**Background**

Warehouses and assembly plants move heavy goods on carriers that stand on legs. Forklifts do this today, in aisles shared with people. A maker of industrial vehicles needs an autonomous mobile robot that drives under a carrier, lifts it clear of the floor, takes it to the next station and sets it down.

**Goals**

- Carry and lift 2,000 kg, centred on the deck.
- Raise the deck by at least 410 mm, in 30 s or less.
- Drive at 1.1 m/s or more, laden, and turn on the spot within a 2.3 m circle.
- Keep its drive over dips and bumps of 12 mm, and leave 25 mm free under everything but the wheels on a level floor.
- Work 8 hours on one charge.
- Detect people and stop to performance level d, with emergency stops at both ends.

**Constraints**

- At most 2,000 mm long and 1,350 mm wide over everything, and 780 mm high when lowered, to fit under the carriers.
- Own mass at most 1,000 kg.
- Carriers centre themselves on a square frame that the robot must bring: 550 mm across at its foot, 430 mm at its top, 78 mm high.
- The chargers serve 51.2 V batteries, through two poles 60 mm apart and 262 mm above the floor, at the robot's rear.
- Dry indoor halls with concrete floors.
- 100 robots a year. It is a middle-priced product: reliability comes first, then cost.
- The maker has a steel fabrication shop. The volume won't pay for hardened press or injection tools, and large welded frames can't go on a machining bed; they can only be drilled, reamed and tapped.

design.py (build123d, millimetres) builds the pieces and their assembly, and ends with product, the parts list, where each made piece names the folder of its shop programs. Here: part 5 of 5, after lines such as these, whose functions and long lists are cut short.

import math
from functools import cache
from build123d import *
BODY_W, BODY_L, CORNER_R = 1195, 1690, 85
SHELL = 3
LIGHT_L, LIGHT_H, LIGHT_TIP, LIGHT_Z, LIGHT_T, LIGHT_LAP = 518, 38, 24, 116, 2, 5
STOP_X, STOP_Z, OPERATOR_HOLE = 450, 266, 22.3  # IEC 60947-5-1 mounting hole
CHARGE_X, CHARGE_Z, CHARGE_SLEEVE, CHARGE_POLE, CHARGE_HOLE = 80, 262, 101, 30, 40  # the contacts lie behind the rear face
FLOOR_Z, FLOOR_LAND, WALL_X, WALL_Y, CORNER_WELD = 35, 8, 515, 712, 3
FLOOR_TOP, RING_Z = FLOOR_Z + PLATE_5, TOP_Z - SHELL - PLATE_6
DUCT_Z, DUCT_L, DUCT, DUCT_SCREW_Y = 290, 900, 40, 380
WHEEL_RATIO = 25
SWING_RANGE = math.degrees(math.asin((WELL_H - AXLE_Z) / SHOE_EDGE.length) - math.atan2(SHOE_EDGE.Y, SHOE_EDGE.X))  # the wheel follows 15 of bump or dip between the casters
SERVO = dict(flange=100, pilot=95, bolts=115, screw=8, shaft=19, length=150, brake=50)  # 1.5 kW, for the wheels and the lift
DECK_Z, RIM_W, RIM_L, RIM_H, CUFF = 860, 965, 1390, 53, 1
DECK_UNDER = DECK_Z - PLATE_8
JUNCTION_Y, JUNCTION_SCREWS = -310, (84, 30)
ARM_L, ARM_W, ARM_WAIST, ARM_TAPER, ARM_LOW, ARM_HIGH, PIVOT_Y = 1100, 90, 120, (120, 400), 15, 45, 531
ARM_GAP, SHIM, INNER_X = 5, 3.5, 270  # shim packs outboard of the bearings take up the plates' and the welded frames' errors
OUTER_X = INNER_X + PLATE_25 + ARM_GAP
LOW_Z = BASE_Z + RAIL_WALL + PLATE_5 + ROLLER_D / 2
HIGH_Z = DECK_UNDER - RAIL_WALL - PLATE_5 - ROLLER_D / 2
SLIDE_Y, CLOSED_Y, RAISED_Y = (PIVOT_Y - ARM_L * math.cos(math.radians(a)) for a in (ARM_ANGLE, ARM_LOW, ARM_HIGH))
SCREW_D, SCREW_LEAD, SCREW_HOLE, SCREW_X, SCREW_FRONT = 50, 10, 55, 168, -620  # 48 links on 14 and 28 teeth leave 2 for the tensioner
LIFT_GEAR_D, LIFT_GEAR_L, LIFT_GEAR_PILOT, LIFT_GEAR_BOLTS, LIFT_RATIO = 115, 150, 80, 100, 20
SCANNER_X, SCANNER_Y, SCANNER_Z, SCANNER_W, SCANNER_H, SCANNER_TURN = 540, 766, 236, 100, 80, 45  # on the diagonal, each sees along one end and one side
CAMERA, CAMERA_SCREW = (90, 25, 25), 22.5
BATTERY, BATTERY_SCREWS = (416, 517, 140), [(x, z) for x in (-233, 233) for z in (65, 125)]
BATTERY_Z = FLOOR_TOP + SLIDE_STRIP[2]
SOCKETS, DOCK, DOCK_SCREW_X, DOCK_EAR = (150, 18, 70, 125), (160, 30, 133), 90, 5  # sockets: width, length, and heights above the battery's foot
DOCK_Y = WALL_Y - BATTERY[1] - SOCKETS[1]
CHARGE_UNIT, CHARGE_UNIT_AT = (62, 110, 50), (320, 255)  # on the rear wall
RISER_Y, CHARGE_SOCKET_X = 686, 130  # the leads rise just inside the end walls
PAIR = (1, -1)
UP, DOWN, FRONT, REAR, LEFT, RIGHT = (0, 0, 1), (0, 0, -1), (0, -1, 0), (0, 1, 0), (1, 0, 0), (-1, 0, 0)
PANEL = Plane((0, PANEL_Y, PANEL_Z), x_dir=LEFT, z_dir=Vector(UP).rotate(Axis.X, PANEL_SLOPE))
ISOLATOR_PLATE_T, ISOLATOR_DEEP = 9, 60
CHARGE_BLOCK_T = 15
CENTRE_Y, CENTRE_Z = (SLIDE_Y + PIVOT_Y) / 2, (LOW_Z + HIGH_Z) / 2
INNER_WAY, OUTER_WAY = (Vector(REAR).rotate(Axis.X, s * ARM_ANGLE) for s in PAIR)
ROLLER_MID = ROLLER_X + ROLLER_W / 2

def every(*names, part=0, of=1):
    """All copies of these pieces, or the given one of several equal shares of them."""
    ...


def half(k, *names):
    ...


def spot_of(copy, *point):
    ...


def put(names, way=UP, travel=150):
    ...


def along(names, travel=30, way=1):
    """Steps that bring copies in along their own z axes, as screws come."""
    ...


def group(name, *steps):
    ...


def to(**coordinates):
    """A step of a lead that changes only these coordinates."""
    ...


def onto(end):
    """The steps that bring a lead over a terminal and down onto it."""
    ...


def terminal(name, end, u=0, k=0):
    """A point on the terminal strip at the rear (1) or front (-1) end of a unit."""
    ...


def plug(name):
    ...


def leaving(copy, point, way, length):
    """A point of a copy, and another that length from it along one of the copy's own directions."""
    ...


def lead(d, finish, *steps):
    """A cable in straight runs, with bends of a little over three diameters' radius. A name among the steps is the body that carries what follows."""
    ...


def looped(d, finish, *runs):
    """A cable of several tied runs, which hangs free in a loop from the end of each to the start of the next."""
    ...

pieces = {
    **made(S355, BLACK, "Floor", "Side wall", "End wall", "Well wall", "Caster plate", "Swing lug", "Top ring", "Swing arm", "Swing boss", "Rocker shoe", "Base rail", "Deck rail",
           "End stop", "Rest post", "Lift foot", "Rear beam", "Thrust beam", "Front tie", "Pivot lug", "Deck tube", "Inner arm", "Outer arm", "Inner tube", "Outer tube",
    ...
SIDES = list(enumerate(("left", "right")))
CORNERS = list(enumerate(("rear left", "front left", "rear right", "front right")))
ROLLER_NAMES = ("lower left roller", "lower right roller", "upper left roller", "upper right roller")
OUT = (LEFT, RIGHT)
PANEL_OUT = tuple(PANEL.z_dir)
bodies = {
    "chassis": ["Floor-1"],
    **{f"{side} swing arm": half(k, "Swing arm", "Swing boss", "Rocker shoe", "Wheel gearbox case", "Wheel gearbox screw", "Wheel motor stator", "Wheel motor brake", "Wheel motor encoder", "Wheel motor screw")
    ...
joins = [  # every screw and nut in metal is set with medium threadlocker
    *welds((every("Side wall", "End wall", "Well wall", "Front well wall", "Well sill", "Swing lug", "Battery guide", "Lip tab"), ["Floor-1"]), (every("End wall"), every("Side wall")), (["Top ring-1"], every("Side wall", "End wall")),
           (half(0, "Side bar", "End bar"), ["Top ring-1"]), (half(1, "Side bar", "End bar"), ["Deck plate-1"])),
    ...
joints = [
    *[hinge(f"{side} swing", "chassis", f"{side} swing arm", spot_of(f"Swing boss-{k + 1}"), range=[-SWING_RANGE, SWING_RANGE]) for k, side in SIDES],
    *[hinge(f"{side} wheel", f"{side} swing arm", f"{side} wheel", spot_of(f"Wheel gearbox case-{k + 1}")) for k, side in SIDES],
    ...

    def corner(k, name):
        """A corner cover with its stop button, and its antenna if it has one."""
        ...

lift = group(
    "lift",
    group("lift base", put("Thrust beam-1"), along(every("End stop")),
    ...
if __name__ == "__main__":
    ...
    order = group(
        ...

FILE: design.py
        {"put": every("Camera bracket nut"), "path": [(0, 0, 15), (0, 30, 0), (0, 0, 400)]}, put("Battery dock-1", UP, 400), along(every("Dock screw")),
        put(every("Slide strip"), REAR, 520), put("Battery-1", REAR, 560), along(every("Battery screw")),
        lift, put("@lift", UP, 700), along(every("Foot screw")), *[put(half(k, "Lock body", "Lock plunger"), OUT[k], 140) for k in (0, 1)], along(every("Duct")), along(every("Duct screw")),
        put(every("Bellows", "Bellows rivet"), UP, 520),
        group("deck top", put("Deck plate-1"), put(half(1, "Side bar"), DOWN), put(half(1, "End bar"), DOWN), along(every("Eye bolt")), along(every("Eye nut")), along(every("Load sensor")),
              put(every("Hole plug"), DOWN, 20), put("Junction box-1", DOWN), along(every("Junction screw"))), put("@deck top"), along(every("Deck screw")),
        group("locator", put("Locator plate-1"), put(every("Locator rib")), *[put(copy) for copy in every("Locator throat")], put(every("Locator side")), put(every("Locator half")), put(every("Locator other half"))), put("@locator"), along(every("Locator screw")),
        along(every("Side strip")), along(every("End strip", "Tab strip")), along(every("Collar screw", "Rim screw")),
        *[[group(f"light {k + 1}", put(f"End skirt-{k + 1}"), along([name]), along(half(k, "Light bar"), 20, -1)), put(f"@light {k + 1}", way)]
          for k, (name, way) in enumerate((("Front diffuser-1", FRONT), ("Rear diffuser-1", REAR)))],
        put("Side skirt-1", LEFT), put("Side skirt-2", RIGHT),
        put("Left corner skirt-1", (1, -1, 0)), put("Left corner skirt-2", (-1, 1, 0)), put("Right corner skirt-1", (-1, -1, 0)), put("Right corner skirt-2", (1, 1, 0)), along(every("Skirt screw")),
        along(every("Levelling screw")), put("Scanner-1", (1, -1, 0)), put("Scanner-2", (-1, 1, 0)), along(every("Scanner screw")), along(every("Stay pad"), 10),
        group("panel", put("Panel plate-1"), put(every("Display", "Screen"), PANEL_OUT, 50), along(every("Display screw")),
              along(every("Isolator body"), 30, -1), put(every("Isolator plate", "Isolator knob"), PANEL_OUT, 30), along(every("Isolator screw")), along(every("Legend plate")),
              *[put(names, PANEL_OUT, 60) for names in (["Button body-1", "Start cap-1"], ["Button body-2", "Halt cap-1"], ["Button body-3", "Reset cap-1"], every("Selector body", "Selector knob"), every("Service port", "Rescue port"))],
              along(every("Operator nut"), 50), along(["Panel screw-5"]), along(every("Panel screw nut"), 10)),
        put("Front cover-1", UP, 200), put("@panel", PANEL_OUT, 80), along(every("Panel screw")[:4]),
        put(every("Rear cover", "Side cover"), UP, 200), *[corner(k, name) for k, name in enumerate(("Antenna corner cover", "Plain corner cover") * 2)], along(every("Cover screw")),
        group("sensor head", put("Sensor plate-1"), put(every("Sensor pad"), REAR, 20), put(every("Sensor shelf", "Camera hood"), FRONT, 30), along(["Lead liner-1"]), put(half(1, "Camera body", "Camera glass"), FRONT, 40),
              along(half(1, "Camera screw")), put("Navigation scanner-1", FRONT, 100), along(every("Navigation screw"))), put("@sensor head", FRONT, 150), along(every("Sensor plate screw"), 45),
    )["steps"]

    #   51.2 V, 125 A: battery > dock > fuse > isolator > two contactors in series > bus block > three servo drives; 25 mm2 to the block, and 10 mm2 behind 63 A to each drive.
    #     The precharge unit lies across the second contactor, which closes half a second after the first: the drives' capacitors fill through 22 ohm, with 2.3 A at most.
    #   51.2 V, 7 A: from behind the isolator to the converter, 2.5 mm2; its 15 A inline fuse is not drawn
    #   58 V, 50 A: charging contacts > charge contactor with its fuse > battery, 16 mm2. The contacts are dead until the charger's magnet closes the reed switch in the coil's lead and the board switches it.
    #   24 V, 12 A: converter > power board, which fuses the computer, safety controller, router, the drives' logic and the brake module, and switches sounder, lights, charge contactor and precharge.
    #     Its inlet and each switched output have a plug that fits nowhere else on it; the five fed outputs share one plug and one pin-out.
    # Drives 1, 2 and 3 run the left wheel, the right wheel and the lift: 4 x 6 mm2 for 90 C to each motor (38 A rated; peak 98 A, lift 56 A) and a screened lead to each encoder.
    # Each wheel's encoder has a second lead to the safety controller, which limits speed, confirms standstill and switches the scanners' fields by it.
    # The three brakes close with no current. The brake module switches both poles of each on the safety controller's two channels, tests its switches and reports back;
    # its supply also passes a force-guided contact of each contactor, so a stop closes the brakes even if a switch has failed.
    # A dead robot is freed from the rescue port: a pendant with its own 24 V opens the wheels' brakes for towing, or the empty lift's while a wrench holds a screw's hexagon.
    # Under load the screws drive that wrench back with up to 131 Nm: the self-locking hand drive that this needs is still missing.
    # The four stops are in series on two channels into the safety controller. It drops both contactors, the brakes and the drives' safe torque off; Reset starts again.
    # The safety controller also feeds and reads both corner scanners, the buttons, the lift's limit switches and the deck's load sensors. Anyone in a scanner's field stops wheels and lift.
    # The computer commands the drives over one CAN line: computer > drive 2 > drive 3 > drive 1.
    # The computer feeds and reads the navigation scanner, both cameras, the display, the service port and the battery's data. The router has both antennas. There is no fan.
    # Each lead is tied down at its bends and ends in a lug or keyed plug; ties and plugs are not drawn
    PLUS, MINUS, MOTOR, ENCODER, SUPPLY, SAFETY, DATA = (f"{colour} rubber" for colour in ("red", "black", "orange", "green", "grey", "yellow", "blue"))
    SOCKETS_Y, SOCKETS_Z, DUCT_X = DOCK_Y - DOCK[1], FLOOR_TOP + 100, WALL_X + DUCT / 2
    MOTOR_LEAD_D = 13
    LOOP_X, LOOP_START, ARM_LANE = (260, 258, 230), 45, 48  # the deck's lead: its loops at the lower, centre and upper pivot begin so far before the pivot, and it runs so far off an arm's middle

    def down_the_wall(z):
        """From the room under the front cover through a window of the end wall, and down inside it."""
        return to(y=-RISER_Y), to(z=z)

    def behind(copy, u, v, deep, length):
        return leaving(copy, (u, v, -deep), DOWN, length)

    def isolator_lead(u):
        start = Vector(spot_of("Isolator body-1", u, 12, -ISOLATOR_DEEP))
        return start, start - PANEL.z_dir * ((start.Y + RISER_Y) / PANEL.z_dir.Y), to(z=172)

    def stop_lead(k, u, length=22):
        return behind(f"Stop button body-{k}", u, 0, 47, length)

    def charge_terminal(end, z):
        """A point on the charge contactor's inner (-1) or outer (1) terminal strip."""
        return Vector(CHARGE_UNIT_AT[0] + end * (CHARGE_UNIT[1] / 2 - 11), WALL_Y + CHARGE_UNIT[2], z)

    def charge_lead(k):
        return *leaving(f"Charge contact-{k + 1}", (0, 0, -CHARGE_BLOCK_T - 20), DOWN, 22), to(x=PAIR[k] * 60, y=752, z=284), to(x=PAIR[k] * CHARGE_SOCKET_X)

    def sockets(kind, k, way, length):
        """The starts of a motor's power, encoder, brake and second encoder leads, which leave sideways."""
        half_w, body, brake = SERVO["flange"] / 2, SERVO["length"], SERVO["brake"]
        spots = (14, half_w + 7, 24 - body), (9, 35, -body - brake - 11), (half_w - 2, 0, -body - brake / 2), (9, 35, -body - brake - 20)
        return [leaving(f"{kind} motor stator-{k + 1}", (way * x, y, z), (way, 0, 0), length) for x, y, z in spots]

    def on_arm(way, x, a, b=0):
        """A point beside a scissor arm: a along it from the centre pin, b above it."""
        return Vector(x, CENTRE_Y, CENTRE_Z) + way * a + way.rotate(Axis.X, 90) * b

    def to_brake_module(u):
        return to(y=terminal("brake module", 1).Y), terminal("brake module", 1, u)

    def wheel_leads(k, side):
        s = PAIR[k]
        power, encoder, brake, speed = sockets("Wheel", k, -s, 40)
        arm, lane, u = f"{side} swing arm", ([to(x=70, y=-110, z=125), to(y=-400)], [to(x=-95, y=-110, z=125), to(y=-332), to(x=58), to(y=-400)])[k], (13, -5)[k]
        return [lead(MOTOR_LEAD_D, MOTOR, arm, *power, "chassis", (s * 300, -116, 160), to(y=-186), terminal("servo drive", 1, s * 5, k)),
                lead(6, ENCODER, arm, *encoder, "chassis", (s * 274, -148, 140), to(y=-186), terminal("servo drive", 1, -s * 21, k)),
                lead(4, SUPPLY, arm, brake[0], "chassis", to(y=-135), to(z=196), to(x=terminal("brake module", 1, u).X, y=-170), *to_brake_module(u)),  # its free run points at the swing pin, so it only bends
                lead(4, SAFETY, arm, *speed, "chassis", *lane, to(z=156), *onto(terminal("safety controller", 1, (-35, -49)[k]) + Vector(0, 7)))]

    lift_power, lift_encoder, lift_brake = (sockets("Lift", 0, 1, length)[k] for k, length in enumerate((120, 120, 80)))
    SOCKET_TOP = BATTERY_Z + BATTERY[2] + 4
    cables = [
        # Battery, isolator, contactors and drives
        lead(10, PLUS, (-40, SOCKETS_Y, SOCKETS_Z), to(y=-90), to(x=-125, y=-150), *onto(terminal("fuse", 1))),
        lead(10, MINUS, (40, SOCKETS_Y, SOCKETS_Z), to(y=-90), to(x=90, y=-150), *onto(terminal("bus block", 1, -15))),
        lead(10, PLUS, *isolator_lead(-15), to(y=-400), *onto(terminal("fuse", -1))),
        lead(10, PLUS, *isolator_lead(15), to(y=-430), *onto(terminal("contactor", -1, -15))),
        lead(10, PLUS, terminal("contactor", 1, 5), to(z=170), *onto(terminal("contactor", 1, -5, 1))),
        lead(10, PLUS, terminal("contactor", -1, -5, 1), to(z=170), *onto(terminal("bus block", -1, -15))),
        lead(6, PLUS, terminal("bus block", -1, 8), to(z=150), to(x=190, y=-345), to(x=230), *onto(terminal("servo drive", -1, -30, 0))),
        lead(6, PLUS, terminal("bus block", -1, -2), to(z=145), to(y=-350), to(x=-230), *onto(terminal("servo drive", -1, 30, 1))),
        lead(6, PLUS, terminal("bus block", -1, 17), to(z=138), *onto(terminal("servo drive", -1, -25, 2))),
        lead(6, MINUS, terminal("bus block", 1, 8), to(z=140), to(x=150, y=-235), to(x=225), *onto(terminal("servo drive", 1, -35, 0))),
        lead(6, MINUS, terminal("bus block", 1, -2), to(z=158), to(y=-165), to(x=-215), *onto(terminal("servo drive", 1, 35, 1))),
        lead(6, MINUS, terminal("bus block", 1, 17), to(z=136), *onto(terminal("servo drive", 1, -30, 2))),
        lead(4, PLUS, terminal("contactor", 1, 12, 1), to(z=140), *onto(terminal("precharge unit", -1, 48))),
        lead(4, PLUS, terminal("precharge unit", -1, 27), to(z=142), *onto(terminal("contactor", -1, -16, 1))),
        # Charging
        lead(8, PLUS, *charge_lead(0), to(x=200, y=800, z=272), to(x=charge_terminal(-1, 0).X), charge_terminal(-1, 272)),
        lead(8, PLUS, charge_terminal(1, 250), to(y=800), to(x=CHARGE_SOCKET_X), to(y=RISER_Y), to(z=SOCKET_TOP)),
        lead(8, MINUS, *charge_lead(1), to(y=RISER_Y), to(z=SOCKET_TOP)),
        lead(4, SUPPLY, plug("charge"), to(z=90), to(y=-670), to(x=142), to(y=-RISER_Y - 11, z=130), to(z=285), to(y=-728), to(x=526), to(y=750), to(x=420), to(x=400, y=792, z=272),
             to(x=charge_terminal(1, 0).X), charge_terminal(1, 272)),
        lead(4, SUPPLY, charge_terminal(-1, 236), to(y=785), to(x=0), to(y=WALL_Y + CHARGE_SLEEVE)),
        # Motors, encoders and brakes
        *[cable for k, side in SIDES for cable in wheel_leads(k, side)],
        lead(MOTOR_LEAD_D, MOTOR, *lift_power, (270, 200, 190), to(y=-100), *onto(terminal("servo drive", 1, 26, 2))),
        lead(6, ENCODER, *lift_encoder, to(y=420), (255, 190, 184), to(y=-70), *onto(terminal("servo drive", 1, -5, 2))),
        lead(4, SUPPLY, *lift_brake, to(y=390), (243, 180, 196), to(y=-20), to(x=terminal("brake module", 1, 4).X, y=-45), *to_brake_module(4)),
        lead(4, SUPPLY, plug("brakes"), to(z=136), to(x=60, y=-608), to(x=39, y=-570), *onto(terminal("brake module", -1, 10))),
        lead(4, SAFETY, terminal("brake module", 1, -14), to(z=152), to(y=-380), *onto(terminal("contactor", -1, 10, 1))),
        lead(4, SUPPLY, *behind("Rescue port-1", 0, 0, 24, 14), to(x=171, y=-RISER_Y), to(z=138), to(y=-658), to(x=19), *onto(terminal("brake module", -1, -10))),
        lead(4, SAFETY, terminal("contactor", 1, -23, 1), to(z=132), *onto(terminal("contactor", 1, 22))),
        lead(4, SAFETY, terminal("safety controller", -1, -32) + Vector(0, 7), to(z=156), *onto(terminal("brake module", -1) + Vector(0, 7))),
        # 24 V
        lead(4, PLUS, terminal("contactor", -1, 5), to(z=152), to(y=-245), to(x=-160), *onto(terminal("converter", 1, 15))),
        lead(4, MINUS, terminal("bus block", 1, -2) + Vector(0, -8), to(z=150), to(x=60, y=-195), to(x=-60), to(x=-100, y=-178, z=150), *onto(terminal("converter", 1, -15))),
        lead(7, SUPPLY, terminal("converter", -1), to(z=130), to(y=-390), to(x=6), to(y=-550), *onto(plug("supply"))),
        lead(5, SUPPLY, terminal("computer", -1, 88), to(z=146), to(y=-562), *onto(plug("computer"))),
        lead(4, SUPPLY, terminal("safety controller", -1, -10), to(z=166), *onto(plug("safety"))),
        lead(5, SAFETY, terminal("safety controller", -1, 42), to(z=168), *onto(plug("commands"))),
        lead(4, SUPPLY, terminal("router", 1, 40), to(z=116), to(x=-60, y=-614), to(x=110), *onto(plug("router"))),
        lead(3, SUPPLY, terminal("sounder", -1, 10), to(z=107), *onto(plug("sounder"))),
        lead(4, SUPPLY, plug("precharge"), to(z=105), to(y=-614), to(x=198), to(y=-385), to(x=137), to(y=-153), *onto(terminal("precharge unit", 1, 40))),
        lead(4, SUPPLY, plug("drives"), to(z=96), to(y=-614), to(x=208), to(y=-480), to(y=-400, z=126), *onto(terminal("servo drive", -1, -12, 2))),
        *[lead(4, SUPPLY, terminal("servo drive", -1, u, 2), to(z=z), to(y=-342), to(x=terminal("servo drive", -1, end, k).X), *onto(terminal("servo drive", -1, end, k))) for k, (u, z, end) in enumerate(((9, 126, -15), (-38, 115, 15)))],
        lead(4, SUPPLY, plug("light"), to(z=LIGHT_Z - 12), to(y=SHELL + 10 - BODY_L / 2)),
        lead(4, SUPPLY, *behind("Light bar-1", 80, 12, 10, 45), to(x=60), spot_of("Light bar-2", -80, 12, -10)),
        lead(4, SUPPLY, *behind("Light bar-2", 80, 0, 10, 45), to(x=555), to(y=787), to(x=220), spot_of("Light bar-3", -80, 0, -10)),
        lead(4, SUPPLY, *behind("Light bar-3", 80, 0, 10, 45), to(x=-60), spot_of("Light bar-4", -80, 0, -10)),
        # Stop circuit
        lead(5, SAFETY, *stop_lead(1, -5, 56), to(x=196), *down_the_wall(182), to(y=-600), *onto(terminal("safety controller", -1, 28))),
        *[lead(5, SAFETY, *stop_lead(a, 5 * s), to(z=301), to(x=s * DUCT_X), to(y=stop_lead(b, -5 * s)[1].Y), to(x=s * (STOP_X + 5)), *stop_lead(b, -5 * s)[::-1]) for s, a, b in ((1, 1, 4), (-1, 2, 3))],
        lead(5, SAFETY, *stop_lead(4, 5), to(z=301), to(x=5 - STOP_X), *stop_lead(3, -5)[::-1]),
        lead(5, SAFETY, *stop_lead(2, 5, 42), to(x=-203), *down_the_wall(187), to(x=-150, y=-640), to(x=20), *onto(terminal("safety controller", -1, -56))),
        lead(6, SAFETY, *leaving("Scanner-1", (-30, SCANNER_W / 2, -14), REAR, 25), to(x=400), to(x=340, z=245), to(x=205), *down_the_wall(174), to(y=-600), *onto(terminal("safety controller", -1, 56))),
        lead(6, SAFETY, *leaving("Scanner-2", (SCANNER_W / 2, 35, -14), LEFT, 16), to(y=640), to(x=-540, y=490, z=280), to(y=-742), to(x=-193), *down_the_wall(181), to(x=-150, y=-625), to(x=20), *onto(terminal("safety controller", -1, -44))),
        *[lead(4, SAFETY, terminal("safety controller", 1, u), to(z=z), to(y=-370), *onto(terminal("contactor", -1, 22, k))) for k, (u, z) in enumerate(((-42, 178), (-28, 182)))],
        *[lead(5, SAFETY, terminal("safety controller", 1, u), to(z=z), to(y=-366), to(x=x), *onto(terminal("servo drive", -1, 0, k))) for k, (u, z, x) in enumerate(((28, 170, 260), (-14, 188, -260), (0, 176, 165)))],
        *[lead(4, SAFETY, *behind(copy, u, 0, 42, 14), to(y=-RISER_Y, z=z), to(z=lane), *onto(terminal("safety controller", -1, end)))
          for copy, u, z, lane, end in (("Button body-1", -9, 274, 168, 2), ("Button body-2", -4, 274, 178, 20), ("Button body-3", 4, 240, 172, 10), ("Selector body-1", 4, 240, 172, 35))],
        *[lead(4, SAFETY, *leaving(f"Limit switch-{k + 1}", (0, 0, 30), UP, 25), *round_the_lock, to(x=300), to(x=240, z=184), to(x=x), *onto(terminal("safety controller", 1, x - 120)))
          for k, (round_the_lock, x) in enumerate((([to(y=-366), to(z=192)], 176), ([to(z=192), to(y=-350)], 162)))],
        # To the deck along the left arms: drag-chain cable, with a free loop, 155 long, beside each pivot, which bends in the arms' plane
        looped(6, SAFETY,
               [terminal("safety controller", 1, 14), to(z=186), to(y=-240), to(x=285, y=-200), to(y=210), (LOOP_X[0], 330, LOW_Z - ARM_LANE), to(y=PIVOT_Y - LOOP_START)],
               ["outer arms", *[on_arm(OUTER_WAY, x, a, s * ARM_LANE) for x, a, s in (
                   (LOOP_X[0], ARM_L / 2 - LOOP_START, 1), (LOOP_X[0], 480, 1), (OUTER_X - 4, 440, 1), (OUTER_X - 4, 270, -1), (OUTER_X - 4, 150, -1), (LOOP_X[1], 90, -1), (LOOP_X[1], LOOP_START, -1))]],
               ["inner arms", *[on_arm(INNER_WAY, x, a, s * ARM_LANE) for x, a, s in (
                   (LOOP_X[1], LOOP_START, 1), (LOOP_X[1], 70, 1), (INNER_X - 4, 100, 1), (INNER_X - 4, 290, 1), (INNER_X - 4, 430, -1), (LOOP_X[2], 480, -1), (LOOP_X[2], ARM_L / 2 - LOOP_START, -1))]],
               ["deck", (LOOP_X[2], PIVOT_Y - LOOP_START, HIGH_Z + ARM_LANE), to(y=380), to(x=190, y=290, z=796), to(y=-200), to(x=120, y=JUNCTION_Y, z=DECK_UNDER - 13), to(x=JUNCTION_SCREWS[0] / 2 + 10)]),
        *[lead(4, SAFETY, "deck", *leaving(f"Load sensor-{k + 1}", (0, 0, 30), UP, drop), to(y=JUNCTION_Y + s * 100), to(y=JUNCTION_Y + s * 50, z=DECK_UNDER - 13), to(y=JUNCTION_Y + s * (JUNCTION_SCREWS[1] / 2 + 10)))
          for k, (s, drop) in enumerate(((-1, 18), (1, 26)))],
        # Data
        lead(4, DATA, terminal("computer", 1, -85), to(z=150), to(y=-378), to(x=-325), *onto(terminal("servo drive", -1, -30, 1))),
        lead(4, DATA, terminal("servo drive", -1, -17, 1), to(z=117), to(y=-362), to(x=208), *onto(terminal("servo drive", -1, 18, 2))),
        lead(4, DATA, terminal("servo drive", -1, 31, 2), to(z=117), to(y=-350), to(x=325), *onto(terminal("servo drive", -1, 30, 0))),
        lead(5, DATA, terminal("safety controller", 1, -56) - Vector(0, 7), to(z=168), *onto(terminal("computer", 1, 85) - Vector(0, 7))),
        lead(5, DATA, (0, SOCKETS_Y, SOCKETS_Z), to(y=-100), to(x=-12, y=-130), to(y=-400), *onto(terminal("computer", 1, 70))),
        lead(5, DATA, terminal("computer", -1, -18), to(z=140), *onto(terminal("router", 1, 20))),
        lead(4, DATA, *leaving("Camera body-1", (0, 0, -CAMERA[1]), DOWN, 140), to(z=143), *onto(terminal("computer", -1, 76))),
        lead(4, DATA, *leaving("Camera body-2", (4, 0, -CAMERA[1]), DOWN, 43), to(z=314), to(x=-146), *down_the_wall(156), *onto(terminal("computer", -1, -45))),
        lead(4, DATA, *leaving("Navigation scanner-1", (4, 26, 14), DOWN, 144), to(x=-155), *down_the_wall(150), *onto(terminal("computer", -1, -60))),
        lead(6, DATA, *behind("Display-1", 70, 0, 30, 40), to(x=124), *down_the_wall(160), to(y=-645), to(x=20), *onto(terminal("computer", -1, 62))),
        lead(4, DATA, *behind("Service port-1", 0, 0, 24, 14), to(x=156, y=-RISER_Y), to(z=152), to(y=-658), to(x=-10), *onto(terminal("computer", -1, 48))),
        lead(4, MINUS, *leaving("Antenna-1", (0, 0, -14), DOWN, 55), to(x=163), *down_the_wall(128), to(y=-655), to(x=-60), *onto(terminal("router", -1, 35))),
        lead(4, MINUS, *leaving("Antenna-2", (0, 0, -14), DOWN, 40), to(x=-527), to(y=600), to(y=490, z=292), to(y=-728), to(x=-184), *down_the_wall(128), *onto(terminal("router", -1, -35))),
    ]

    product = {
        "name": "Underride mobile robot with scissor lift, 2000 kg",
        "yearly": 100,
        "pieces": pieces,
        "bodies": bodies,
        "joins": joins,
        "joints": joints,
        "loops": [{"between": ["inner arms", "outer arms"], "at": (OUTER_X, CENTRE_Y, CENTRE_Z), "axis": LEFT},
                  {"between": ["deck", "upper left roller"], "type": "slot", "at": (ROLLER_MID, SLIDE_Y, HIGH_Z), "axis": LEFT, "along": REAR}],
        "couples": [  # each is listed from its axis back to the motor, against the flow of power
            *[{"follows": f"{side} rotor", "drive": f"{side} wheel", "ratio": WHEEL_RATIO, "between": half(k, "Wheel gearbox sun", "Wheel gearbox output"), "unit": True} for k, side in SIDES],
            *[{"follows": f"{side} screw", "drive": "lift", "ratio": -360 / SCREW_LEAD, "between": half(k, "Ball screw", "Ball nut"), "unit": True} for k, side in SIDES],
            *[{"follows": "pinion", "drive": f"{side} screw", "between": half(k, "Pinion", "Sprocket"), "belt": f"Chain-{k + 1}"} for k, side in SIDES],
            *[{"follows": ROLLER_NAMES[k], "drive": "lift", "between": [f"Track roller outer ring-{k + 1}", f"Track-{k + 1}"], "friction": True} for k, side in SIDES],
            {"follows": "lift rotor", "drive": "pinion", "ratio": LIFT_RATIO, "between": ["Lift gearbox sun-1", "Lift gearbox output-1"], "unit": True}],
        "stops": [
            {"joint": "lift", "at": CLOSED_Y - SLIDE_Y, "between": ["Deck rail-1", "Rest post-1"]},
            {"joint": "lift", "at": RAISED_Y - SLIDE_Y, "between": ["Nut block-1", "End stop-1"]},
            *[{"joint": f"{side} swing", "at": -SWING_RANGE, "between": [f"Rocker shoe-{k + 1}", f"Caster plate-{2 * k + 2}"]} for k, side in SIDES],
            *[{"joint": f"{side} swing", "at": SWING_RANGE, "between": [f"Swing arm-{k + 1}", f"Well sill-{k + 1}"]} for k, side in SIDES]],
        "slings": [["Bellows-1", "chassis", "deck"]],
        # Wheels: 4.8 Nm x 25 x 0.94. Lift: 4.8 Nm x 40 x 0.91 on a lead of 10 at 90 %; 2,000 kg on the closed lift asks 82 kN.
        # The lift's brake holds three times the 2.7 Nm that this load sends back; the wheels' brakes slow the laden robot by 1.4 m/s2.
        "drives": [*[{"joint": f"{side} wheel", "by": half(k, "Wheel motor stator", "Wheel motor rotor"), "rated": 113, "peak": 290, "speed": 720, "brake": True} for k, side in SIDES],
                   {"joint": "lift", "by": ["Lift motor stator-1", "Lift motor rotor-1"], "rated": 98000, "peak": 140000, "speed": 12.5, "brake": True}],
        "tools": [{"on": "Deck plate-1", "at": (0, 0, DECK_Z), "payload_kg": 2000}],
        "carries": [{"on": ["Deck plate-1"], "newtons": 19620}],
        "rolls": {"along": FRONT, "wheels": [*[[f"{side} wheel", f"Tyre-{k + 1}"] for k, side in SIDES], *[[f"{corner} caster", *every("Caster wheel", part=k, of=4)] for k, corner in CORNERS]]},
        "cables": cables,
        "order": order,
        "show": [{"move": {"lift": CLOSED_Y - SLIDE_Y}, "seconds": 1.2}, {"move": {"roll": 900}, "seconds": 1.5}, {"move": {"lift": RAISED_Y - SLIDE_Y}, "seconds": 2},
                 {"move": {"lift": 0}, "seconds": 1}, {"move": {"roll": 0}, "seconds": 1.5}],
        "spec": {"grams": 800000, "volts": 51.2, "run_hours": 8},
    }
